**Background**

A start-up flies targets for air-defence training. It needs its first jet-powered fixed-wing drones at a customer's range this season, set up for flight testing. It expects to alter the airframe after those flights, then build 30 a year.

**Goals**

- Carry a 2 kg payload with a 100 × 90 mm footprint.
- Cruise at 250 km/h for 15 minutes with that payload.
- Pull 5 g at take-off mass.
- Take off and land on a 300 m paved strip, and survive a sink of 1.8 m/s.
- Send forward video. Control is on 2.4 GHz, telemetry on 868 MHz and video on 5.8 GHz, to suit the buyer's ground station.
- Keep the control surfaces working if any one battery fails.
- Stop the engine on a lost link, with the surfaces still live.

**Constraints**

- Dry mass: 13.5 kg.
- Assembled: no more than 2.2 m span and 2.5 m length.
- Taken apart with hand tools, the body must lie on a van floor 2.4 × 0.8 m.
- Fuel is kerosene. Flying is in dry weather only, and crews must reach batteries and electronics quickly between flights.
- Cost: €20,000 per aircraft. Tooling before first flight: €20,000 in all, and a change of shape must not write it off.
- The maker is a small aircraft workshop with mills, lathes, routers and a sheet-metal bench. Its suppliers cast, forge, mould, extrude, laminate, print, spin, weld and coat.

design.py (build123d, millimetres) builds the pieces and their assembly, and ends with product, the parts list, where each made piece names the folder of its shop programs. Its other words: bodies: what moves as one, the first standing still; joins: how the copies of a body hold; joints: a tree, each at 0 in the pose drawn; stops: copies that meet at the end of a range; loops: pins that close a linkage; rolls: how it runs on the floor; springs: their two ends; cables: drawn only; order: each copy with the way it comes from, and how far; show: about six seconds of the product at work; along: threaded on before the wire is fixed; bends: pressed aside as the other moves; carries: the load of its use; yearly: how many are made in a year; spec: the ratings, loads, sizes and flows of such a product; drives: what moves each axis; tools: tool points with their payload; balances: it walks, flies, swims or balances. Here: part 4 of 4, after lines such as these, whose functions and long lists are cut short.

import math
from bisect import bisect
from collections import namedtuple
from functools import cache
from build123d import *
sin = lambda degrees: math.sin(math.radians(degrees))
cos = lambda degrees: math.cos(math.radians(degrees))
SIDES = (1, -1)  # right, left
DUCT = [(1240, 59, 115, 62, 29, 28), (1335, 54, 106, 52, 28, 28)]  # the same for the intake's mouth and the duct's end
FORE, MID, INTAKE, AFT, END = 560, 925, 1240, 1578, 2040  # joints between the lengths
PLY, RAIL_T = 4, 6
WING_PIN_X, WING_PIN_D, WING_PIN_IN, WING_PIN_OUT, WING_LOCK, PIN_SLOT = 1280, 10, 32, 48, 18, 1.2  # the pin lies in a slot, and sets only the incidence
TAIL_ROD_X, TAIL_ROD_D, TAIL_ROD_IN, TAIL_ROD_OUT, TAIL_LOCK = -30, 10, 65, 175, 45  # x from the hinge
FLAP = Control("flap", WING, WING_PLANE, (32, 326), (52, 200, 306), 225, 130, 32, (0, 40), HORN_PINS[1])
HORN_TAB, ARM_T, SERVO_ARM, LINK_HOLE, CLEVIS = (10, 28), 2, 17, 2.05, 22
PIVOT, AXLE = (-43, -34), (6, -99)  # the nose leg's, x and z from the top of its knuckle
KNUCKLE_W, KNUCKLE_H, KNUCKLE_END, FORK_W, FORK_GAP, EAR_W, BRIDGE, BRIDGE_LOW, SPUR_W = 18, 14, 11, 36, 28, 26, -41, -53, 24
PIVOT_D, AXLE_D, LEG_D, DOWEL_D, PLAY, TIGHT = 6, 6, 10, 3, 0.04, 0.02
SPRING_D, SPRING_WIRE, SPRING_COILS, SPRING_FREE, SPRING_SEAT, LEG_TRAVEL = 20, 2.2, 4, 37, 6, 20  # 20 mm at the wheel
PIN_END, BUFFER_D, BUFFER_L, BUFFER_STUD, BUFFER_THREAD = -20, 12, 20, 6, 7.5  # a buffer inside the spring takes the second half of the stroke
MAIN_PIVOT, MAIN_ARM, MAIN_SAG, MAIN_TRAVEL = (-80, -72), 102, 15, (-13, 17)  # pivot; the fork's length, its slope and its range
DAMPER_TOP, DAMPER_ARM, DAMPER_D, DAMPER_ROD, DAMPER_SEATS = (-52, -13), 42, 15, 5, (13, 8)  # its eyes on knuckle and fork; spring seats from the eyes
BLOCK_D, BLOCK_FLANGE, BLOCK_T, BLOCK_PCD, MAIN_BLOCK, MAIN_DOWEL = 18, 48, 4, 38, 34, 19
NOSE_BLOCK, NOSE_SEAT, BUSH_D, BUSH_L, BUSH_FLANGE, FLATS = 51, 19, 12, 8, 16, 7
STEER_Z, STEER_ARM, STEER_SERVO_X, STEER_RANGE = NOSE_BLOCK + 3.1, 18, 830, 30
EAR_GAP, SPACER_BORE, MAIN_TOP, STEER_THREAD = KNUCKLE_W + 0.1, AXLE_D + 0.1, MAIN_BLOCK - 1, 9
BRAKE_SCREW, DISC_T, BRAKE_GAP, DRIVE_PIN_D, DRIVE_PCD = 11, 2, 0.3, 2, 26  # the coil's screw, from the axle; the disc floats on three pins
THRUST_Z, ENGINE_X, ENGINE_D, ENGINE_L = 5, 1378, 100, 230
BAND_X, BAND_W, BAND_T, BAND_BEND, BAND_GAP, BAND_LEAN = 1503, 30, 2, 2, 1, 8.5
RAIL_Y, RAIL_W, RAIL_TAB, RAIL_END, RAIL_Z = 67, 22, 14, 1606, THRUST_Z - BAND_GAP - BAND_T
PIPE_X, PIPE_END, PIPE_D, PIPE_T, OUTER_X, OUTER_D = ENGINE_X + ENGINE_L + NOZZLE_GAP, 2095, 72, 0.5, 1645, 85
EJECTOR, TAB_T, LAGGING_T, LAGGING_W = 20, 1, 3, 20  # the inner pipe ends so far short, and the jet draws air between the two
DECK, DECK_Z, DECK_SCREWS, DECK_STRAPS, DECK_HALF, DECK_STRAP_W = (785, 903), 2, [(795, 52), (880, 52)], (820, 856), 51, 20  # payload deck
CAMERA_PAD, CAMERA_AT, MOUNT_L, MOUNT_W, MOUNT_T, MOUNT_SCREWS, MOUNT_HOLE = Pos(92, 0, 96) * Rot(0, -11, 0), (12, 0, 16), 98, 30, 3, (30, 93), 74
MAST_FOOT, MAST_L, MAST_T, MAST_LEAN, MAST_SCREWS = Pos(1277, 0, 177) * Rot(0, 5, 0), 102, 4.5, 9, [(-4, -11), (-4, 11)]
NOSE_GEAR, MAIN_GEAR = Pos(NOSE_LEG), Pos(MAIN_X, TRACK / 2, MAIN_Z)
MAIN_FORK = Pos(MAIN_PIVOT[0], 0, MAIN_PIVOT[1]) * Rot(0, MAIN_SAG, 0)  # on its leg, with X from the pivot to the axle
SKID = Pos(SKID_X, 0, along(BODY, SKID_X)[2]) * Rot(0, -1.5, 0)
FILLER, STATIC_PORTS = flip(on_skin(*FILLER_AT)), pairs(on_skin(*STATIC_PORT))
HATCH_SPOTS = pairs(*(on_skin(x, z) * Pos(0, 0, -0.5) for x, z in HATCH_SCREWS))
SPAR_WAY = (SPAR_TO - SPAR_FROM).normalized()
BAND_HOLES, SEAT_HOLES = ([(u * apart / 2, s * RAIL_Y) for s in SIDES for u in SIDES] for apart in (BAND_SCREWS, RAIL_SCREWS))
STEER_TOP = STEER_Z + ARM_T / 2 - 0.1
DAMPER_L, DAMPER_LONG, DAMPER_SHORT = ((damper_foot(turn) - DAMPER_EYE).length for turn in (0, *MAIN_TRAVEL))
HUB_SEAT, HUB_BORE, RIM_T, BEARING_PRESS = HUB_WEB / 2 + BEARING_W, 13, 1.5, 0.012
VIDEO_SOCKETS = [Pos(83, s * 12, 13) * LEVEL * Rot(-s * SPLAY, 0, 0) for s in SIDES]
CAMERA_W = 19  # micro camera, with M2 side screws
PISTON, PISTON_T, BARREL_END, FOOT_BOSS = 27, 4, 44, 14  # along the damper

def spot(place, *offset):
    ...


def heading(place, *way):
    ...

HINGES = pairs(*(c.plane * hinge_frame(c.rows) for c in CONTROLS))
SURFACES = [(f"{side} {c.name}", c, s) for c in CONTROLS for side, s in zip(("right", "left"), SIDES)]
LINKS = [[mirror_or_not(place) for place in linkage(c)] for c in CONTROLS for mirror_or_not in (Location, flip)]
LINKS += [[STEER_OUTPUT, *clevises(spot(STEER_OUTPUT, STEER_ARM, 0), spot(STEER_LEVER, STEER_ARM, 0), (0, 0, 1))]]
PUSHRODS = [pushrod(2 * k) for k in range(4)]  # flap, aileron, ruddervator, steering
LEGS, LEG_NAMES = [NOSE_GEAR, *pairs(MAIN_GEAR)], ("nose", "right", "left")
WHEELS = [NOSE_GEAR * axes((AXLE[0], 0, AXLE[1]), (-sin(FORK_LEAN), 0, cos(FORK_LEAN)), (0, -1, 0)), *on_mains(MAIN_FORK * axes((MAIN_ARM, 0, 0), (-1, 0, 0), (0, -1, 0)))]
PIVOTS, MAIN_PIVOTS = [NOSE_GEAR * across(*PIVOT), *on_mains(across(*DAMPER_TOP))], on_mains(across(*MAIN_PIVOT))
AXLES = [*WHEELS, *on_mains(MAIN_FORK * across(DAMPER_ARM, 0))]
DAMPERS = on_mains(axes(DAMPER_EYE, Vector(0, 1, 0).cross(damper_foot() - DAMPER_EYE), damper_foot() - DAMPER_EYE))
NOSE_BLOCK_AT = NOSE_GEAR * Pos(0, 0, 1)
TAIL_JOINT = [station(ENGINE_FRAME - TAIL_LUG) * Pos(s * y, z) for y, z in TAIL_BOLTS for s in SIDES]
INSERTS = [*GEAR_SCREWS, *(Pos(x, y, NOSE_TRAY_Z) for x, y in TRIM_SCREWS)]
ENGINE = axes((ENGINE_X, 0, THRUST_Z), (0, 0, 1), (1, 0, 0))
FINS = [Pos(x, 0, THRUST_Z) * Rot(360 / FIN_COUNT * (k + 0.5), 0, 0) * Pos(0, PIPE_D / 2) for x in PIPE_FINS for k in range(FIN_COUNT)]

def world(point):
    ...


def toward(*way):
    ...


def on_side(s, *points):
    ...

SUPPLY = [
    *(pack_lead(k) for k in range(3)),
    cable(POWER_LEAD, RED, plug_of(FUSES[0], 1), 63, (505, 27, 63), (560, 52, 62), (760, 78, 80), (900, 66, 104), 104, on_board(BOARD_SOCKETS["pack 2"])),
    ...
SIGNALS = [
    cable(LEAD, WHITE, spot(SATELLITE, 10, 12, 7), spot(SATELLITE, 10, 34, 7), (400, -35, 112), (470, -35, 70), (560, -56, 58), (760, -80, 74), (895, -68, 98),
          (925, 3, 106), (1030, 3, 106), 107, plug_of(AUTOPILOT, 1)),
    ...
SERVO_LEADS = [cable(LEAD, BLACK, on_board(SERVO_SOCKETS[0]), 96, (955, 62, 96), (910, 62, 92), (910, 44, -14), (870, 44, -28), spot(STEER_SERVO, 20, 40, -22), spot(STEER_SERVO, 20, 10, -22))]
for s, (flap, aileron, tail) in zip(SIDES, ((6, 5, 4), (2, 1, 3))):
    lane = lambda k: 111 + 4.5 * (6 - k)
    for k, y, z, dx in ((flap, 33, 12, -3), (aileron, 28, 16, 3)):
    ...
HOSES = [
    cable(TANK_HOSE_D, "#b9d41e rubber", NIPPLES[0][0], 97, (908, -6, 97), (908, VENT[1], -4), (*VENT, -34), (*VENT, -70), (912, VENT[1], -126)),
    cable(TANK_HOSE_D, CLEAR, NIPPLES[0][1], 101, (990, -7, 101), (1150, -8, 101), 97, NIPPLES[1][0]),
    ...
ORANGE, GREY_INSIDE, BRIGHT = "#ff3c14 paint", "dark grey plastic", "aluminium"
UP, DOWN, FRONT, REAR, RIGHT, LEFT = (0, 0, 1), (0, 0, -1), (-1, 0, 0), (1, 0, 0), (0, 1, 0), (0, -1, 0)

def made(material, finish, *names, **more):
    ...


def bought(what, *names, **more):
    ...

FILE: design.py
def thread(d, pitch, start, end, male=False):
    return {"male": male, "d": d, "pitch": pitch, "from": list(start), "to": list(end)}


def copies(name, last, first=1):
    return [f"{name}-{k}" for k in range(first, last + 1)]


def handed(*names):
    return [f"{side} {name}" for name in names for side in ("Right", "Left")]


def put(names, way=None, travel=30, **more):
    names = [name if name[0] == "@" or name[-1].isdigit() else name + "-1" for name in ([names] if isinstance(names, str) else names)]
    return {"put": names, **({"from": toward(way), "travel": travel} if way else {}), **more}


def group(name, steps, way, travel, **more):
    return [{"group": name, "steps": steps}, put("@" + name, way, travel, **more)]


def hinge(name, on, moves, place, axis, **more):
    return {"name": name, "type": "hinge", "on": on, "moves": moves, "at": world(place.position), "axis": toward(heading(place, *axis)), **more}


ENGINE_NAME = "turbojet engine 140 N, 125,000 rpm, with 11.1 V starter motor, igniter, speed pickup and thermocouple"
WING_SERVO_NAME = "mini wing servo 35.5 x 15 x 32.5, 7.4 V 2.5 A, 2.2 N m, 0.1 s per 60 degrees, steel gears, with arm"
STEERING_SERVO_NAME = "low standard servo 40 x 20, 7.4 V 2.5 A, 2 N m, 0.15 s per 60 degrees, steel gears, with arm"
DAMPER_NAME = "oil damper 79 mm between eyes, 20 mm stroke, 2 N s/mm, with end cushion, fork head and spring seat"
PIECES = {
    **made("PA12", ORANGE, "Middle section", "Nose section", inside=GREY_INSIDE),
    **made("PA12", ORANGE, "Forward section", "Engine section", "Tail section", "Engine hatch"),
    **made("PA12", ORANGE, *handed("wing root", "inner wing", "outer wing", "tail panel", "flap", "aileron", "ruddervator", "servo cover")),
    **made("PA12", "light grey plastic", "Bay rim"),
    **made("PA12", "black plastic", *handed("duct"), "Camera saddle", "Aerial mast", "Aerial foot", "Tail skid"),
    **made("PA12", "#d8102c plastic", "Camera mount"),
    **made("plywood", "plywood", "Nose frame", "Tank frame", "Firewall", "Engine frame", "Front pipe frame", "Rear pipe frame", "Engine rail", "Middle tray", "Partition", "Nose tray", "Payload deck"),
    **made("phenolic laminate", "dark brown plastic", "Horn"),
    **made("foam", "black rubber", "Tank pad"),
    **made("HDPE", "white plastic", "Tank"),
    **made("aluminium 7075-T6", BRIGHT, "Wing joiner", "Knuckle", "Fork", "Main knuckle", "Main fork"),
    **made("mild steel S235", "zinc steel", "Trim weight"),
    **made("aluminium 7075-T6", BRIGHT, "Wing pin", threads=[thread(4, 0.7, (0, -WING_LOCK, -WING_PIN_D / 2), (0, -WING_LOCK, WING_PIN_D / 2))]),
    **made("aluminium 7075-T6", BRIGHT, "Tail rod", threads=[thread(3, 0.5, (0, -TAIL_LOCK, -TAIL_ROD_D / 2), (0, -TAIL_LOCK, TAIL_ROD_D / 2))]),
    **made("aluminium 6061-T6", BRIGHT, "Nose gear block", "Main gear block", "Hub", "Bearing spacer", "Wheel spacer"),
    **made("aluminium 5052-H32", BRIGHT, "Outer pipe"),
    **made("stainless steel 304", "stainless steel", "Inner pipe", "Bell mouth", "Pipe fin", "Pipe tab", "Heat shield", "Clamp band", "Steering arm"),
    **made("stainless steel 304", "stainless steel", "Engine seat", threads=[thread(4, 0.7, (x, y, BAND_GAP), (x, y, BAND_GAP + BAND_T)) for x, y in BAND_HOLES]),
    **made("stainless spring steel 301", "stainless steel", "Wing hinge wire", "Tail hinge wire"),
    **made("stainless steel 303", "stainless steel", "Pivot pin", "Main pivot pin", "Axle"),
    **made("alloy steel 42CrMo4", "blackened steel", "Main leg pin"),
    **made("alloy steel 42CrMo4", "blackened steel", "Nose leg pin",
           threads=[thread(4, 0.7, (0, 0, STEER_TOP), (0, 0, STEER_TOP - STEER_THREAD)), thread(4, 0.7, (0, 0, PIN_END), (0, 0, PIN_END + BUFFER_THREAD))]),
    **made("phosphor bronze", "bronze", "Bush"),
    **made("spring steel", "blackened steel", "Leg spring", "Main spring"),
    **made("FR4", "green plastic", "Power board"),
    # Machine screws without a lock nut go in with threadlocker, which is not listed
    **bought("TAPPING 2.9x9.5", "Steering servo screw"),
    **bought("TAPPING 2.9x13", "Mount screw", "Tray screw", "Mast screw", "Skid screw"),
    **bought("TAPPING 2.2x9.5", "Middle tray screw", "Wire screw"),
    **bought("TAPPING 2.2x6.5", "Servo screw", "Cover screw"),
    **bought("ISO4762 M2x6", "Camera screw"),
    **bought("ISO7380 M3x16", "Board screw"),
    **bought("ISO10511 M3", "Board nut"),
    **bought("ISO4035 M3", "Lock nut"),
    **bought("nylon spacer 6 x 3.2 x 5", "Board spacer", material="PA6", finish="white plastic", grams=0.1),
    **bought("clevis shoulder screw 2 x 4, M1.6", "Clevis screw", material="mild steel S235", finish="zinc steel", grams=0.2,
             threads=[thread(1.6, 0.35, (0, 0, -ARM_T / 2 - 0.05), (0, 0, -3), True)]),
    **bought("ISO4762 M4x10", "Rail screw"),
    **bought("ISO4762 M4x8", "Tab screw"),
    **bought("ISO4762 M4x12", "Clamp screw", "Gear screw"),
    **bought("ISO4762 M4x40", "Tail bolt", "Trim screw"),
    **bought("ISO7380 M4x30", "Nose gear bolt"),
    **bought("ISO7089 M4", "Washer"),
    **bought("ISO10511 M4", "Clamp nut", "Nose gear nut", "Tail nut"),
    **bought("ISO7380 M4x20", "Wing lock screw"),
    **bought("ISO7380 M3x12", "Tail lock screw"),
    **bought("ISO7380 M3x8", "Hatch screw"),
    **bought("ISO7380 M4x8", "Arm screw"),
    **bought("ISO7380 M2.5x8", "Brake screw"),
    **bought("ISO7093 M4 large washer", "Arm washer", material="stainless steel 304", finish="stainless steel", grams=0.8),
    **bought("brass bush 2 x 3 x 6", "Hinge bush", material="brass C360", finish="brass", grams=0.2),
    **bought("slit silicone grommet 5 x 9 for a 4 mm panel", "Grommet", material="silicone", finish="black rubber", grams=0.4),
    **bought("glass-fibre tube 16 x 14", "Conduit", material="glass fibre", finish="light grey plastic", grams=14),
    **bought("glass-fibre sleeve for a 25 mm wing tube, 558 long", "Body sleeve", material="glass fibre", finish="light grey plastic", grams=62),
    **bought("glass-fibre sleeve for a 25 mm wing tube, 160 long", "Wing sleeve", material="glass fibre", finish="light grey plastic", grams=18),
    **bought("soft foam disc 24 x 4", "Joiner pad", material="foam", finish="black rubber", grams=0.1),
    **bought("closed-cell foam tape 12 x 3, one turn", "Tank tape", material="foam", finish="black rubber", grams=2),
    **bought("ceramic fibre tape 20 x 3, one turn", "Lagging", finish="white plastic", grams=6),
    **bought("ISO2338 5x20", "Wing dowel"),
    **bought("ISO2338 5x30", "Tail dowel"),
    **bought(f"ISO2338 {DOWEL_D}x{BLOCK_D}", "Block dowel"),
    **bought(f"ISO2338 {DOWEL_D}x{KNUCKLE_W}", "Knuckle dowel"),
    **bought(f"ISO2338 {DRIVE_PIN_D}x{2 * HUB_SEAT + DISC_T:g}", "Drive pin"),
    **bought("INSERT M4x8", "Insert"),
    **bought("INSERT M3x4", "Hatch insert"),
    **bought("DIN6799 4", "Clip"),
    **bought("DIN6799 6", "Large clip"),
    **bought("rubber buffer 12 x 20, 70 Shore A, with M4 stud", "Buffer", material="rubber", finish="black rubber", grams=4, threads=[thread(4, 0.7, (0, 0, 0), (0, 0, BUFFER_STUD), True)]),
    **bought(DAMPER_NAME, "Damper body", finish=BRIGHT, grams=24),
    **bought(DAMPER_NAME, "Damper rod", finish="steel", grams=9, threads=[thread(5, 0.8, (0, 0, DAMPER_L - 6), (0, 0, DAMPER_L - FOOT_BOSS), True)]),
    **bought("damper end M5 with spring seat and a 6 x 28 eye", "Damper foot", material="aluminium 7075-T6", finish=BRIGHT, grams=9,
             threads=[thread(5, 0.8, (0, 0, DAMPER_L - FOOT_BOSS), (0, 0, DAMPER_L - 6))]),
    **bought("BEARING 696", "Bearing outer ring", "Bearing inner ring"),
    **{f"{name} pushrod": {"bought": f"ROD M3x{length}"} for name, (_, length) in zip(("Flap", "Aileron", "Ruddervator", "Steering"), PUSHRODS)},
    **bought("tee nut M4 for wood", "Tee nut", material="mild steel S235", finish="zinc steel", grams=1.2, threads=[thread(4, 0.7, (0, 0, 5), (0, 0, -1))]),
    **bought("aluminium clevis M3, for a 2 mm pin", "Clevis", material="aluminium 6061-T6", finish=BRIGHT, grams=1.2,
             threads=[thread(3, 0.5, (CLEVIS, 0, 0), (11, 0, 0)), thread(1.6, 0.35, (0, 0, -ARM_T / 2 - 0.05), (0, 0, -3))]),
    **bought("carbon fibre tube 16 x 14", "Spar", material="carbon fibre", finish="black plastic", grams=37),
    **bought("keyed 6-pole blind-mate connector, socket that floats 1 mm", "Root socket", finish="green plastic", grams=4),
    **bought("keyed 6-pole blind-mate connector, plug", "Root plug", finish="green plastic", grams=4),
    **bought(WING_SERVO_NAME, "Wing servo case", finish="blackened steel", grams=44),
    **bought(WING_SERVO_NAME, "Wing servo output", finish=BRIGHT, grams=3),
    **bought(STEERING_SERVO_NAME, "Steering servo case", finish="black plastic", grams=48),
    **bought(STEERING_SERVO_NAME, "Steering servo output", finish=BRIGHT, grams=4),
    **bought("jet tyre 85 x 24 on a 42 rim", "Tyre", material="rubber", finish="black rubber", grams=70),
    **bought("electromagnetic wheel brake 36, 7.4 V 0.5 A", "Brake coil", finish="blackened steel", grams=32,
             threads=[thread(2.5, 0.45, (BRAKE_SCREW, 0, FORK_GAP / 2), (BRAKE_SCREW, 0, HUB_SEAT + 3))]),
    **bought("electromagnetic wheel brake 36, 7.4 V 0.5 A", "Brake disc", finish="steel", grams=12),
    **bought(ENGINE_NAME, "Engine case", material="stainless steel 304", finish="stainless steel", grams=960),
    **bought(ENGINE_NAME, "Engine spool", material="stainless steel 304", finish="steel", grams=290),
    **bought("clip-on intake screen for a 100 mm turbojet", "Intake screen", material="stainless steel 304", finish="blackened steel", grams=30),
    **bought("tank stopper 22 with vent, weighted pickup and two 6 mm nipples", "Tank stopper", material="rubber FKM", finish=BRIGHT, grams=22),
    **bought("self-closing fuel filler valve, 4 mm nipple", "Filler", material="aluminium 6061-T6", finish=BRIGHT, grams=6),
    **bought("three-way hose manifold, 4 mm nipples", "Static tee", finish="white plastic", grams=2),
    **bought("air trap 50 ml with centre pickup, a 6 mm inlet and two 4 mm nipples", "Air trap", finish="white plastic", grams=35),
    **bought("kerosene gear pump 11.1 V 3 A, 4 mm nipples", "Fuel pump", finish=BRIGHT, grams=75),
    **bought("inline fuel filter, 4 mm nipples", "Fuel filter", finish=BRIGHT, grams=8),
    **bought("hand ball valve, 4 mm nipples", "Hand valve", finish="blue plastic", grams=14),
    **bought("twin solenoid valve 11.1 V 0.4 A, start and main fuel", "Solenoid valves", finish="brass", grams=36),
    **bought("cable tie 4 mm", "Long tie", "Short tie", material="PA6", finish="black plastic", grams=0.5, flexible=True),
    **bought("hook and loop strap 16 mm", "Pack strap", material="fabric", finish="black rubber", grams=5, flexible=True),
    **bought("hook and loop strap 20 mm", "Payload strap", material="fabric", finish="black rubber", grams=10, flexible=True),
    **bought("turbine controller 11.1 V 20 A, case and plugs sealed against kerosene", "Engine controller", finish="black plastic", grams=35),
    **bought("autopilot flight controller 5 V 1 A with gyros, accelerometers and two supply inputs", "Autopilot", finish="dark grey plastic", grams=45),
    **bought("control receiver 2.4 GHz 5 V 0.1 A", "Control receiver", finish="black plastic", grams=12),
    **bought("diversity telemetry radio module 868 MHz 5 V 0.8 A", "Telemetry radio", finish="dark grey plastic", grams=25),
    **bought("airspeed and static pressure sensor 5 V 10 mA", "Airspeed sensor", finish="black plastic", grams=6),
    **bought("pitot tube 4 x 48", "Pitot tube", material="aluminium 6061-T6", finish=BRIGHT, grams=1),
    **bought("satellite receiver with compass 5 V 0.1 A", "Satellite receiver", finish="black plastic", grams=35),
    **bought("electronic slide switch 7.4 V 20 A with a ground lead, which fails on", "Main switch", finish="black plastic", grams=10),
    **bought("blade fuse 20 A in a holder with two keyed sockets", "Pack fuse", finish="black plastic", grams=16),
    **bought("lithium battery 2S 7.4 V 6,200 mAh with protection and thermistor", "Radio pack", finish="dark grey plastic", grams=330),
    **bought("lithium battery 3S 11.1 V 5,000 mAh with protection and thermistor", "Engine pack", finish="black plastic", grams=390),
    **bought("micro camera 19 mm, 5 V 0.2 A", "Camera", finish="black plastic", grams=18, threads=[thread(2, 0.4, (0, s * CAMERA_W / 2, 0), (0, s * 5, 0)) for s in SIDES]),
    **bought("video transmitter module 5.8 GHz 7.4 V 1 A", "Video transmitter", finish="black plastic", grams=35),
    **bought("video aerial 5.8 GHz", "Video aerial", finish="#14504e plastic", grams=7),
    **bought("T dipole aerial 2.4 GHz", "Dipole", finish="black plastic", grams=6),
    **bought("rod aerial 868 MHz with elbow", "Rod aerial", finish="black rubber", grams=16)}

BODIES, JOINTS, LOOPS, STOPS, SPRINGS, DRIVES = {"airframe": ["Middle section-1"]}, [], [], [], [], []
JOINS = [[f"{a}-1", f"{b}-1", "glue"] for a, b in (
    ("Engine section", "Middle section"), ("Forward section", "Middle section"), ("Nose section", "Forward section"), ("Body sleeve", "Middle section"),
    ("Bay rim", "Nose section"), ("Right duct", "Engine section"), ("Left duct", "Engine section"), ("Nose frame", "Forward section"), ("Tank frame", "Forward section"),
    ("Firewall", "Engine section"), ("Engine frame", "Engine section"), ("Front pipe frame", "Tail section"), ("Rear pipe frame", "Tail section"),
    ("Air trap", "Middle tray"), ("Partition", "Middle tray"), ("Filler", "Forward section"), ("Pitot tube", "Nose section"), ("Dipole", "Aerial mast"))]
JOINS += [[unit_name, seat, "glue"] for seat, names in (
    ("Middle tray-1", ("Engine controller-1", "Autopilot-1", "Control receiver-1", "Main switch-1")),
    ("Nose tray-1", ("Telemetry radio-1", "Airspeed sensor-1", "Static tee-1", *copies("Pack fuse", 3))),
    ("Nose section-1", ("Satellite receiver-1",)), ("Camera mount-1", ("Video transmitter-1",)), ("Engine rail-2", ("Solenoid valves-1",))) for unit_name in names]
for n, frame in enumerate(("Front pipe frame-1", "Rear pipe frame-1"), 1):
    JOINS += [[f"Lagging-{n}", "Outer pipe-1", "glue"], [f"Lagging-{n}", frame, "glue"]]  # the glue is a high-temperature silicone, good to 300 C
    JOINS += [[conduit, frame, "glue"] for conduit in copies("Conduit", 2)]
JOINS += [["Bell mouth-1", "Inner pipe-1", "weld"], *([f"{name}-1", "Engine case-1", "clamp"] for name in ("Intake screen", "Clamp band", "Engine seat")),
          ["Long tie-1", "Fuel pump-1", "tie"], ["Long tie-2", "Fuel pump-1", "tie"], ["Short tie-1", "Fuel filter-1", "tie"], ["Short tie-2", "Hand valve-1", "tie"]]
JOINS += [[fin, "Inner pipe-1", "weld"] for fin in copies("Pipe fin", len(FINS))]
JOINS += [[tie, "Middle tray-1", "tie"] for tie in copies("Long tie", 2) + copies("Short tie", 2)]
JOINS += [[strap, held, "tie"] for strap in copies("Pack strap", 2) for held in ("Nose tray-1", "Engine pack-1", *copies("Radio pack", 2))]
JOINS += [[strap, "Payload deck-1", "tie"] for strap in copies("Payload strap", 2)]
JOINS += [[f"Insert-{k + 1}", ("Right wing root-1", "Left wing root-1", "Nose section-1")[k // 4], "press"] for k in range(len(INSERTS))]
JOINS += [[f"Hatch insert-{k + 1}", "Engine section-1" if place.position.X < AFT else "Tail section-1", "press"] for k, place in enumerate(HATCH_SPOTS)]
for n, side in enumerate(("Right", "Left"), 1):
    root, inner, outer, tail = f"{side} wing root-1", f"{side} inner wing-1", f"{side} outer wing-1", f"{side} tail panel-1"
    JOINS += [[a, b, "glue"] for a, b in (
        (root, "Middle section-1"), (root, "Engine section-1"), ("Body sleeve-1", root), (f"Wing sleeve-{n}", inner), (f"Joiner pad-{n}", inner), (outer, inner), (f"Spar-{n}", inner), (f"Spar-{n}", outer),
        (f"Wing dowel-{n}", inner), (f"Wing pin-{n}", inner), (f"Tail rod-{n}", tail), (f"Tail dowel-{n}", tail),
        (f"Root plug-{n}", inner), (f"Root plug-{n + 2}", tail), (f"Root socket-{n}", root), (f"Root socket-{n + 2}", "Tail section-1"),
        (f"Engine rail-{n}", "Firewall-1"), (f"Engine rail-{n}", "Engine frame-1"), (f"Tank pad-{n}", "Tank frame-1"), (f"Tank pad-{n + 2}", "Firewall-1"),
        (f"Video aerial-{n}", "Camera mount-1"), (f"Aerial foot-{n}", "Middle section-1"), (f"Rod aerial-{n}", f"Aerial foot-{n}"))]
    JOINS += [[tape, f"Tank-{n}", "linked"] for tape in copies("Tank tape", 2 * n, 2 * n - 1)]
    JOINS += [[tee, f"Engine rail-{n}", "press"] for tee in copies("Tee nut", 3 * n, 3 * n - 2)]
    JOINS += [[f"Pipe tab-{n}", "Inner pipe-1", "weld"], [f"Grommet-{n}", "Engine frame-1", "snap"],
              [f"Tank stopper-{n}", f"Tank-{n}", "press"], [f"Bush-{n}", "Nose gear block-1", "press"], [f"Block dowel-{n}", f"Main gear block-{n}", "press"]]


def add_link(k, name, moved, output, rod):
    """The servo's output and the pushrod that closes the loop to what it moves."""
    arm, near, far = LINKS[k]
    BODIES[f"{name} servo"] = [output]
    BODIES[f"{name} pushrod"] = [rod, *(copy for part in ("Clevis", "Clevis screw", "Lock nut") for copy in copies(part, 2 * k + 2, 2 * k + 1))]
    JOINTS.extend([hinge(f"{name} servo", "airframe", f"{name} servo", arm, UP), hinge(f"{name} pushrod", f"{name} servo", f"{name} pushrod", near, UP)])
    LOOPS.append({"between": [f"{name} pushrod", moved], "at": world(far.position), "axis": toward(heading(far, *UP))})


for k, (name, control, s) in enumerate(SURFACES):
    BODIES[name] = [f"{name.capitalize()}-1", f"Horn-{k + 1}", f"Hinge bush-{2 * k + 2}"]
    fixed = handed("inner wing", "outer wing", "tail panel")[k]
    JOINS += [[part, f"{name.capitalize()}-1", "glue"] for part in BODIES[name][1:]] + [[f"Hinge bush-{2 * k + 1}", f"{fixed}-1", "glue"]]
    JOINTS.append(hinge(name, "airframe", name, HINGES[k] * Pos(0, s * control.lugs[1]), RIGHT, range=list(control.range)))
    add_link(k, name, name, f"Wing servo output-{k + 1}", f"{control.name.capitalize()} pushrod-{k % 2 + 1}")
    DRIVES.append({"joint": name, "by": [f"Wing servo case-{k + 1}", f"Wing servo output-{k + 1}"], "rated": 1.5, "peak": 3, "speed": 20 if control is FLAP else 400})  # arm 17, horn 24 or 28

BODIES["nose leg"] = ["Knuckle-1", "Nose leg pin-1", "Knuckle dowel-1", "Leg spring-1", "Buffer-1", "Steering arm-1", "Arm washer-1", "Arm screw-1"]
JOINTS.append(hinge("steering", "airframe", "nose leg", NOSE_BLOCK_AT * Pos(0, 0, NOSE_BLOCK / 2), UP, range=[-STEER_RANGE, STEER_RANGE]))
add_link(len(SURFACES), "steering", "nose leg", "Steering servo output-1", "Steering pushrod-1")
DRIVES.append({"joint": "steering", "by": ["Steering servo case-1", "Steering servo output-1"], "rated": 1, "peak": 2, "speed": 400})
FORKS, KNUCKLES = ["Fork-1", *copies("Main fork", 2)], ["Knuckle-1", *copies("Main knuckle", 2)]


def pinned(pin, clip, into):
    """A pin that is pressed into a piece, and its clip."""
    JOINS.extend([[pin, into, "press"], [clip, pin, "snap"]])
    return [pin, clip]


def slide(name, on, moves, place, **more):
    return {**hinge(name, on, moves, place, UP, **more), "type": "slide"}


JOINTS.append(hinge("nose spring", "nose leg", "nose fork", NOSE_GEAR * Pos(PIVOT[0], 0, PIVOT[1]), LEFT, range=[0, LEG_TRAVEL]))
STOPS += [{"joint": "nose spring", "at": end, "between": ["Fork-1", "Knuckle-1"]} for end in (0, LEG_TRAVEL)]
SPRINGS.append({"copy": "Leg spring-1", "from": ["nose leg", world(spot(NOSE_GEAR, 0, 0, -KNUCKLE_H))], "to": ["nose fork", world(spot(NOSE_GEAR, 0, 0, BRIDGE - SPRING_SEAT))]})
for k, (name, leg) in enumerate(zip(LEG_NAMES, LEGS)):
    n, fork, wheel, bearings = k + 1, f"{name} fork", f"{name} wheel", copies("Bearing outer ring", 2 * k + 2, 2 * k + 1)
    BODIES[fork] = [FORKS[k], *pinned(f"Axle-{n}", f"Clip-{n + 3}", FORKS[k]), f"Bearing spacer-{n}", *copies("Wheel spacer", 2 * n, 2 * n - 1), *copies("Bearing inner ring", 2 * n, 2 * n - 1)]
    BODIES[wheel] = [f"Hub-{n}", f"Tyre-{n}", *bearings]
    JOINS += [[f"Knuckle dowel-{n}", KNUCKLES[k], "press"], [f"Tyre-{n}", f"Hub-{n}", "glue"], *([ring, f"Hub-{n}", "press"] for ring in bearings)]
    if k:
        JOINTS.append(hinge(f"{name} spring", "airframe", fork, leg * MAIN_FORK, LEFT, range=list(MAIN_TRAVEL), lifted=True))
    JOINTS.append(hinge(wheel, fork, wheel, Pos(WHEELS[k].position), LEFT))
BODIES["nose fork"] += pinned("Pivot pin-1", "Clip-1", "Fork-1")
stroke = [round(length - DAMPER_L, 2) for length in (DAMPER_SHORT, DAMPER_LONG)]
for k, (name, place) in enumerate(zip(LEG_NAMES[1:], DAMPERS), 1):
    fork, wheel, damper, piston, brake = (f"{name} {part}" for part in ("fork", "wheel", "damper", "piston", "brake"))
    BODIES[fork] += [*pinned(f"Main pivot pin-{k}", f"Large clip-{k}", FORKS[k]), *pinned(f"Axle-{k + 3}", f"Clip-{k + 6}", FORKS[k]), f"Brake coil-{k}", f"Brake screw-{k}"]
    BODIES[damper] = [f"Damper body-{k}", f"Main spring-{k}", *pinned(f"Pivot pin-{k + 1}", f"Clip-{k + 1}", f"Damper body-{k}")]
    BODIES[piston], BODIES[brake] = [f"Damper rod-{k}", f"Damper foot-{k}"], [f"Brake disc-{k}"]
    BODIES[wheel] += copies("Drive pin", 3 * k, 3 * k - 2)
    JOINS += [[pin, f"Hub-{k + 1}", "press"] for pin in copies("Drive pin", 3 * k, 3 * k - 2)]
    JOINTS += [hinge(damper, "airframe", damper, place, RIGHT), slide(piston, damper, piston, place * Pos(0, 0, BARREL_END), range=stroke, lifted=True),
               slide(brake, wheel, brake, WHEELS[k] * Pos(0, 0, HUB_SEAT), range=[0, BRAKE_GAP])]  # the coil pulls the disc over with 200 N, which gives 1 N m at the wheel
    LOOPS.append({"between": [piston, fork], "at": world(spot(place, 0, 0, DAMPER_L)), "axis": toward(RIGHT)})
    STOPS += [{"joint": joint, "at": end, "between": [f"Damper rod-{k}", f"Damper body-{k}"]} for joint, ends in ((f"{name} spring", MAIN_TRAVEL), (piston, stroke)) for end in ends]
    STOPS += [{"joint": brake, "at": 0, "between": [f"Brake disc-{k}", f"Hub-{k + 1}"]}, {"joint": brake, "at": BRAKE_GAP, "between": [f"Brake disc-{k}", f"Brake coil-{k}"]}]
    SPRINGS.append({"copy": f"Main spring-{k}", "from": [damper, world(spot(place, 0, 0, DAMPER_SEATS[0]))], "to": [piston, world(spot(place, 0, 0, DAMPER_L - DAMPER_SEATS[1]))]})
BODIES["spool"] = ["Engine spool-1"]
JOINTS.append(hinge("spool", "airframe", "spool", ENGINE * Pos(0, 0, ENGINE_L / 2), UP))
DRIVES.append({"joint": "spool", "by": ["Engine case-1", "Engine spool-1"], "rated": 3.4, "peak": 3.8, "speed": 750000})


def pin_steps(pin, clip, place):
    return [put(pin, -heading(place, *UP), 45), put(clip, -heading(place, *REAR), 12)]


def wheel_steps(k):
    n, out = k + 1, heading(WHEELS[k], *UP)
    bearing = lambda m: [f"Bearing outer ring-{m}", f"Bearing inner ring-{m}"]
    brake = [put(copies("Drive pin", 3 * k, 3 * k - 2), out), put([f"Brake disc-{k}", f"Brake coil-{k}"], out)] if k else []
    steps = [put(f"Hub-{n}"), put(f"Tyre-{n}", out), put(bearing(2 * n - 1), out), put(f"Bearing spacer-{n}", -out), put(bearing(2 * n), -out),
             put(f"Wheel spacer-{2 * n - 1}", out), put(f"Wheel spacer-{2 * n}", -out), *brake]
    return [*group(f"{LEG_NAMES[k]} wheel", steps, (1, 0, -1), 70), *pin_steps(f"Axle-{n}", f"Clip-{n + 3}", WHEELS[k]), *([put(f"Brake screw-{k}", out, 12)] if k else [])]


def main_leg_steps(k):
    name, down = LEG_NAMES[k], heading(DAMPERS[k - 1], *UP)
    leg = [put(KNUCKLES[k]), put(f"Main leg pin-{k}", UP, 60), put(f"Knuckle dowel-{k + 1}", RIGHT), put(f"Main gear block-{k}", UP, 40), put(f"Block dowel-{k}", RIGHT)]
    damper = [put([f"Damper body-{k}", f"Damper rod-{k}"]), put(f"Main spring-{k}", down, 60), put(f"Damper foot-{k}", down, 15)]
    return [*group(f"{name} leg", leg, DOWN, 40), put(copies("Gear screw", 4 * k, 4 * k - 3), DOWN), *group(f"{name} damper", damper, down, 30),
            *pin_steps(f"Pivot pin-{k + 1}", f"Clip-{k + 1}", PIVOTS[k]), put(FORKS[k], DOWN, 40), *pin_steps(f"Main pivot pin-{k}", f"Large clip-{k}", MAIN_PIVOTS[k - 1]),
            *pin_steps(f"Axle-{k + 3}", f"Clip-{k + 6}", AXLES[k + 2]), *wheel_steps(k)]


def link_steps(k, rod, way):
    _, near, _ = LINKS[k]
    line = heading(near, *REAR)
    return [*group(f"link {k + 1}", [put(rod), *(put(f"{part}-{2 * k + m}", end, 15) for part in ("Lock nut", "Clevis") for m, end in ((1, -line), (2, line)))], way, 16),
            put(copies("Clevis screw", 2 * k + 2, 2 * k + 1), heading(near, *UP), 10)]

def surface_steps(k):
    (name, _, s), way = SURFACES[k], lambda *along_hinge: heading(HINGES[k], *along_hinge)
    steps = [put(name.capitalize()), put(f"Horn-{k + 1}", way(*DOWN)), put(f"Hinge bush-{2 * k + 2}", path=[toward(way(0, 7 * s, 0)), toward(way(-20, 0, 0))])]
    return [put(f"Hinge bush-{2 * k + 1}", way(0, s, 0), 10), *group(name, steps, way(*REAR), 40)]


def servo_steps(k):
    (name, control, s), n, down = SURFACES[k], k + 1, heading(HINGES[k], *DOWN)
    steps = [put(f"{name.split()[0].capitalize()} servo cover-{k // 2 + 1}"), put([f"Wing servo case-{n}", f"Wing servo output-{n}"], -down),
             put(copies("Servo screw", 2 * n, 2 * n - 1), -down, 12)]
    return [*group(f"{name} servo", steps, down, 30), put(copies("Cover screw", 4 * n, 4 * n - 3), down, 12), *link_steps(k, f"{control.name.capitalize()} pushrod-{k % 2 + 1}", down)]


def panel_steps(k):
    """Wing and tail panel of one side, each fitted out on the bench, pushed on and locked."""
    side, n, s = ("Right", "Left")[k], k + 1, SIDES[k]
    out, wing_line, tail_line = Vector(0, s, 0), heading(HINGES[k], 0, s, 0), heading(HINGES[k + 4], 0, s, 0)
    wing = [put(f"{side} inner wing"), put(f"Wing dowel-{n}", out), put(f"{side} outer wing", out), put(f"Spar-{n}", -on_side(s, SPAR_WAY)[0], 660),
            put(f"Joiner pad-{n}", -out, 170), put(f"Wing sleeve-{n}", -out, 170), put([f"Wing pin-{n}", f"Root plug-{n}"], -out, 60), *surface_steps(k), *surface_steps(k + 2),
            put(f"Wing hinge wire-{n}", -wing_line, 630), put(f"Wire screw-{n}", -wing_line, 25), *servo_steps(k), *servo_steps(k + 2)]
    tail = [put(f"{side} tail panel"), put([f"Tail rod-{n}", f"Tail dowel-{n}", f"Root plug-{n + 2}"], -tail_line, 190), *surface_steps(k + 4),
            put(f"Tail hinge wire-{n}", -tail_line, 310), put(f"Wire screw-{n + 2}", -tail_line, 25), *servo_steps(k + 4)]
    return [put(f"Root socket-{n}", out), *group(f"{side.lower()} wing", wing, out, 180), put(f"Wing lock screw-{n}", DOWN), put(f"Root socket-{n + 2}", tail_line),
            *group(f"{side.lower()} tail", tail, tail_line, 90), put(f"Tail lock screw-{n}", heading(HINGES[k + 4], *DOWN), 20)]


def tank_steps(n, way, travel):
    return group(f"tank {n}", [put(f"Tank-{n}"), put(copies("Tank tape", 2 * n, 2 * n - 1), in_place="wound")], way, travel)


PAD_UP = heading(CAMERA_PAD, *UP)
# The tanks are built in, with their stoppers under the open bay. The tail unbolts and gives up its pipe; engine, legs, servos, trays, packs and panels come off too.
ORDER = [
    put("Middle section"), *tank_steps(1, FRONT, 230), *tank_steps(2, REAR, 110),
    *group("engine bay", [put("Engine section"), *(put(f"{side} duct", (-95, 5 * s, 9), 110) for side, s in zip(("Right", "Left"), SIDES)),
                          *group("firewall", [put("Firewall"), put(copies("Tank pad", 4, 3), FRONT)], FRONT, 140),
                          *group("right rail", [put("Engine rail-1"), put(copies("Tee nut", 3), DOWN)], REAR, 230),
                          *group("left rail", [put("Engine rail-2"), put(copies("Tee nut", 6, 4), DOWN)], REAR, 230),
                          put("Solenoid valves", path=[toward(0, 0, 3), toward(0, RAIL_Y, 0), toward(100, 0, 0), toward(0, 0, 170)]),
                          *group("engine frame", [put("Engine frame"), put(copies("Grommet", 2), FRONT, 10)], REAR, 60)], REAR, 140),
    put("Body sleeve", RIGHT, 470), put("Right wing root", RIGHT, 130), put("Left wing root", LEFT, 130), put("Wing joiner", RIGHT, 740), put(copies("Insert", 8), DOWN),
    put("Heat shield-1", UP, 190),
    *group("tail", [put("Tail section"), *(put(f"Tail nut-{k + 1}", path=[toward(14, 0, 0), toward(0, -at.position.Y, THRUST_Z - at.position.Z), toward(-60, 0, 0)]) for k, at in enumerate(TAIL_JOINT)),
                    put("Rear pipe frame", FRONT, 290), put("Front pipe frame", FRONT, 150), put(copies("Conduit", 2), FRONT, 300),
                    *group("lagged pipe", [put("Outer pipe"), put("Lagging-2", FRONT, 230), put("Lagging-1", FRONT, 80)], REAR, 430),
                    *group("tailpipe", [put("Inner pipe"), put("Bell mouth", FRONT), *(put(f"Pipe fin-{k + 1}", heading(fin, *RIGHT)) for k, fin in enumerate(FINS)),
                                        put("Pipe tab-1", RIGHT), put("Pipe tab-2", LEFT)], FRONT, 540),
                    put("Tail skid", heading(SKID, *DOWN)), put(copies("Skid screw", 2), heading(SKID, *DOWN))], REAR, 60),
    put(copies("Washer", 8, 5), FRONT, 12), put(copies("Tail bolt", 4), FRONT, 45),
    *(put(f"Hatch insert-{k + 1}", heading(place, *UP), 15) for k, place in enumerate(HATCH_SPOTS)),
    *group("forward body", [put("Forward section"), put("Tank frame", REAR), put(copies("Tank pad", 2), REAR), put("Nose frame", FRONT), put("Filler", heading(FILLER, *UP))], FRONT, 40),
    *group("nose", [put("Nose section"), put("Bay rim", path=[toward(10, 0, -12), toward(400, 0, 0)]), put("Pitot tube", FRONT, 60), put(copies("Insert", 10, 9), UP, 130),
                    *group("nose tray", [put("Nose tray"), put(["Telemetry radio", "Airspeed sensor", "Static tee", *copies("Pack fuse", 3)], UP)], None, 0,
                           path=[toward(0, 0, 3), toward(390, 0, 0)]),
                    put(copies("Tray screw", 4), UP, 130)], FRONT, 40),
    put("Trim weight", path=[toward(0, 0, 4), toward(70, 0, 0), toward(0, 0, 120)]), put(copies("Trim screw", 2), UP, 100),
    *group("nose block", [put("Nose gear block"), put("Bush-1", DOWN), put("Bush-2", UP)], DOWN, 50),
    put(copies("Nose gear bolt", 4), DOWN, 40), put(copies("Washer", 4), UP), put(copies("Nose gear nut", 4), UP),
    *group("nose leg", [put("Knuckle-1"), put("Nose leg pin", UP, 60), put("Knuckle dowel-1", RIGHT), put("Buffer", DOWN)], DOWN, 70),
    put("Steering arm", UP), put("Arm washer", UP), put("Arm screw", UP), put(["Steering servo case", "Steering servo output"], UP, 220), put(copies("Steering servo screw", 4), UP),
    *link_steps(len(SURFACES), "Steering pushrod", RIGHT), *group("deck", [put("Payload deck"), put(copies("Payload strap", 2), in_place="tied")], UP, 180), put(copies("Tray screw", 8, 5), UP),
    put("Leg spring", DOWN, 40), put("Fork", DOWN, 40), *pin_steps("Pivot pin-1", "Clip-1", PIVOTS[0]), *wheel_steps(0), put(copies("Tank stopper", 2), UP, 60),
    *group("middle tray", [put("Middle tray"), put("Partition", UP), put(copies("Board spacer", 4), UP), put("Power board", UP), put(copies("Board screw", 4), UP), put(copies("Board nut", 4), DOWN),
                           put(["Air trap", "Fuel pump", "Fuel filter", "Hand valve", "Engine controller", "Autopilot", "Control receiver", "Main switch"], UP),
                           put(copies("Long tie", 2) + copies("Short tie", 2), in_place="tied")], None, 0, path=[toward(0, 0, 10), toward(-140, 0, 0), toward(0, 0, 140)]),
    put(copies("Middle tray screw", 4), UP), *main_leg_steps(1), *main_leg_steps(2),
    *group("engine", [put(["Engine case", "Engine spool"]), put("Intake screen", FRONT, 60), put("Engine seat", DOWN, 60), put("Clamp band", UP, 60),
                      put(copies("Clamp screw", 4), UP), put(copies("Clamp nut", 4), DOWN)], (cos(40), 0, sin(40)), 260,
           turn={"at": world(ENGINE.position), "axis": toward(LEFT), "angle": 40}),
    put(copies("Rail screw", 4), UP), put("Heat shield-2", UP, 140), put(copies("Tab screw", 2), UP), put("Engine hatch", UP, 120),
    *(put(f"Hatch screw-{k + 1}", heading(place, *UP), 15) for k, place in enumerate(HATCH_SPOTS)),
    put("Engine pack", UP, 130), put(copies("Radio pack", 2), UP, 130), put(copies("Pack strap", 2), in_place="tied"), put("Satellite receiver", LEFT),
    put("Camera saddle", PAD_UP), put("Camera mount", PAD_UP), put(copies("Mount screw", 2), PAD_UP), put(["Camera", "Video transmitter"], PAD_UP, 40),
    put("Camera screw-1", RIGHT), put("Camera screw-2", LEFT), *(put(f"Video aerial-{k + 1}", heading(CAMERA_PAD * socket, *UP)) for k, socket in enumerate(VIDEO_SOCKETS)),
    put("Aerial mast", heading(MAST_FOOT, *UP)), put(copies("Mast screw", 2), heading(MAST_FOOT, *UP)), put("Dipole", RIGHT, 60),
    *(put(f"{name}-{n}", way) for name in ("Aerial foot", "Rod aerial") for n, way in ((1, RIGHT), (2, LEFT))),
    *panel_steps(0), *panel_steps(1)]


def controls(flaps, roll, pitch, yaw):
    return {"right flap": flaps, "left flap": flaps, "right aileron": -roll, "left aileron": roll, "right ruddervator": yaw - pitch, "left ruddervator": -yaw - pitch, "steering": -1.5 * yaw}


product = {
    "name": "Turbojet fixed-wing drone",
    "yearly": 30,
    "pieces": PIECES,
    "bodies": BODIES,
    "joins": JOINS,
    "joints": JOINTS,
    "loops": LOOPS,
    "stops": STOPS,
    "springs": SPRINGS,
    "bends": [["Buffer-1", "Fork-1"]],
    "drives": DRIVES,
    "rolls": {"along": [0, -1, 0], "wheels": [[f"{name} wheel", f"Tyre-{k + 1}"] for k, name in enumerate(LEG_NAMES)]},
    "balances": True,
    # With the trim weight it balances 8 to 13% of the mean chord ahead of the neutral point, from full tanks to dry; with 2 kg on the deck in its place, 11 to 15%.
    "tools": [{"on": "Payload deck-1", "at": world((sum(DECK) / 2, 0, DECK_Z + PLY)), "payload_kg": 2}],
    # Servo rail, 7.4 V, 20 A peak: two 2S packs, each through its 20 A fuse and three Schottky diodes on the power board, then the main
    #   switch, whose plug also brings it ground. Each through a 3 A fuse of its own, it feeds the six wing servos (2.5 A each; three-wire leads
    #   through the root plugs, those to the tail in heat sleeving) and the steering servo (2.5 A); through 2 A fuses, the two wheel brakes
    #   (0.5 A each, switched by the board's transistor) and the video transmitter (1 A), which feeds the camera. Servo plugs are keyed and latch.
    # Logic rails, 5 V, 3 A each, for a load of 2 A: two fused converters on the board, which hold 5 V down to 5.5 V in. Each feeds one input of
    #   the autopilot, whose ribbon brings back seven servo pulses and the brake signal. The autopilot feeds and reads the control receiver,
    #   telemetry radio, satellite receiver and airspeed sensor, which takes speed and height from the pitot tube and the two static ports.
    # Engine rail, 11.1 V, 20 A peak: the 3S pack, its fuse and the engine controller, which drives the pump (3 A), the solenoid valves (0.4 A)
    #   and, by one bus lead, starter and igniter; the same lead brings back spool speed and exhaust temperature.
    # Stop: a radio command, a lost link or the main switch ends the throttle pulse; the pump stops and the valves shut. The hand
    #   valve cuts the fuel on the ground.
    # Fuel: vent, front tank, rear tank, air trap, pump, filter, hand valve, solenoid valves; from these one hose to the engine's main burners
    #   and one to its igniter. The filler on the flank feeds the trap.
    "cables": SUPPLY + SIGNALS + SERVO_LEADS + HOSES,
    "order": ORDER,
    "show": [{"move": {"spool": 1080, **controls(0, 20, 0, 0)}, "seconds": 0.8}, {"move": {"spool": 2520, **controls(0, -20, 0, 0)}, "seconds": 0.8},
             {"move": {"spool": 3960, "roll": 150, **controls(20, 0, 0, 20)}, "seconds": 1}, {"move": {"spool": 5400, "roll": 400, **controls(40, 0, 0, -20)}, "seconds": 1.2},
             {"move": {"spool": 7200, "roll": 800, **controls(20, 0, 0, 0)}, "seconds": 1}, {"move": {"spool": 10080, "roll": 1600, **controls(20, 0, 20, 0)}, "seconds": 1.2}],
    "carries": [{"on": ["Payload deck-1"], "newtons": 20}],
    "spec": {"size": [2000, 2230, None], "volts": 7.4,
             "grams": 13500,
             "hot": {"Inner pipe-1": 550, "Outer pipe-1": 130, "Bell mouth-1": 300, "Heat shield-1": 150, "Heat shield-2": 150},  # estimates for gas at 750 C, mixed with the air that the jet draws in
             "flows": [{"of": "air", "in": world((INTAKE + 10, *DUCT[0][1:3])), "out": world((PIPE_END - 2 * EJECTOR, 0, THRUST_Z)), "bore": 20}],
             "loads": [{"joint": name, "newton_metres": 3} for name, *_ in SURFACES]}}
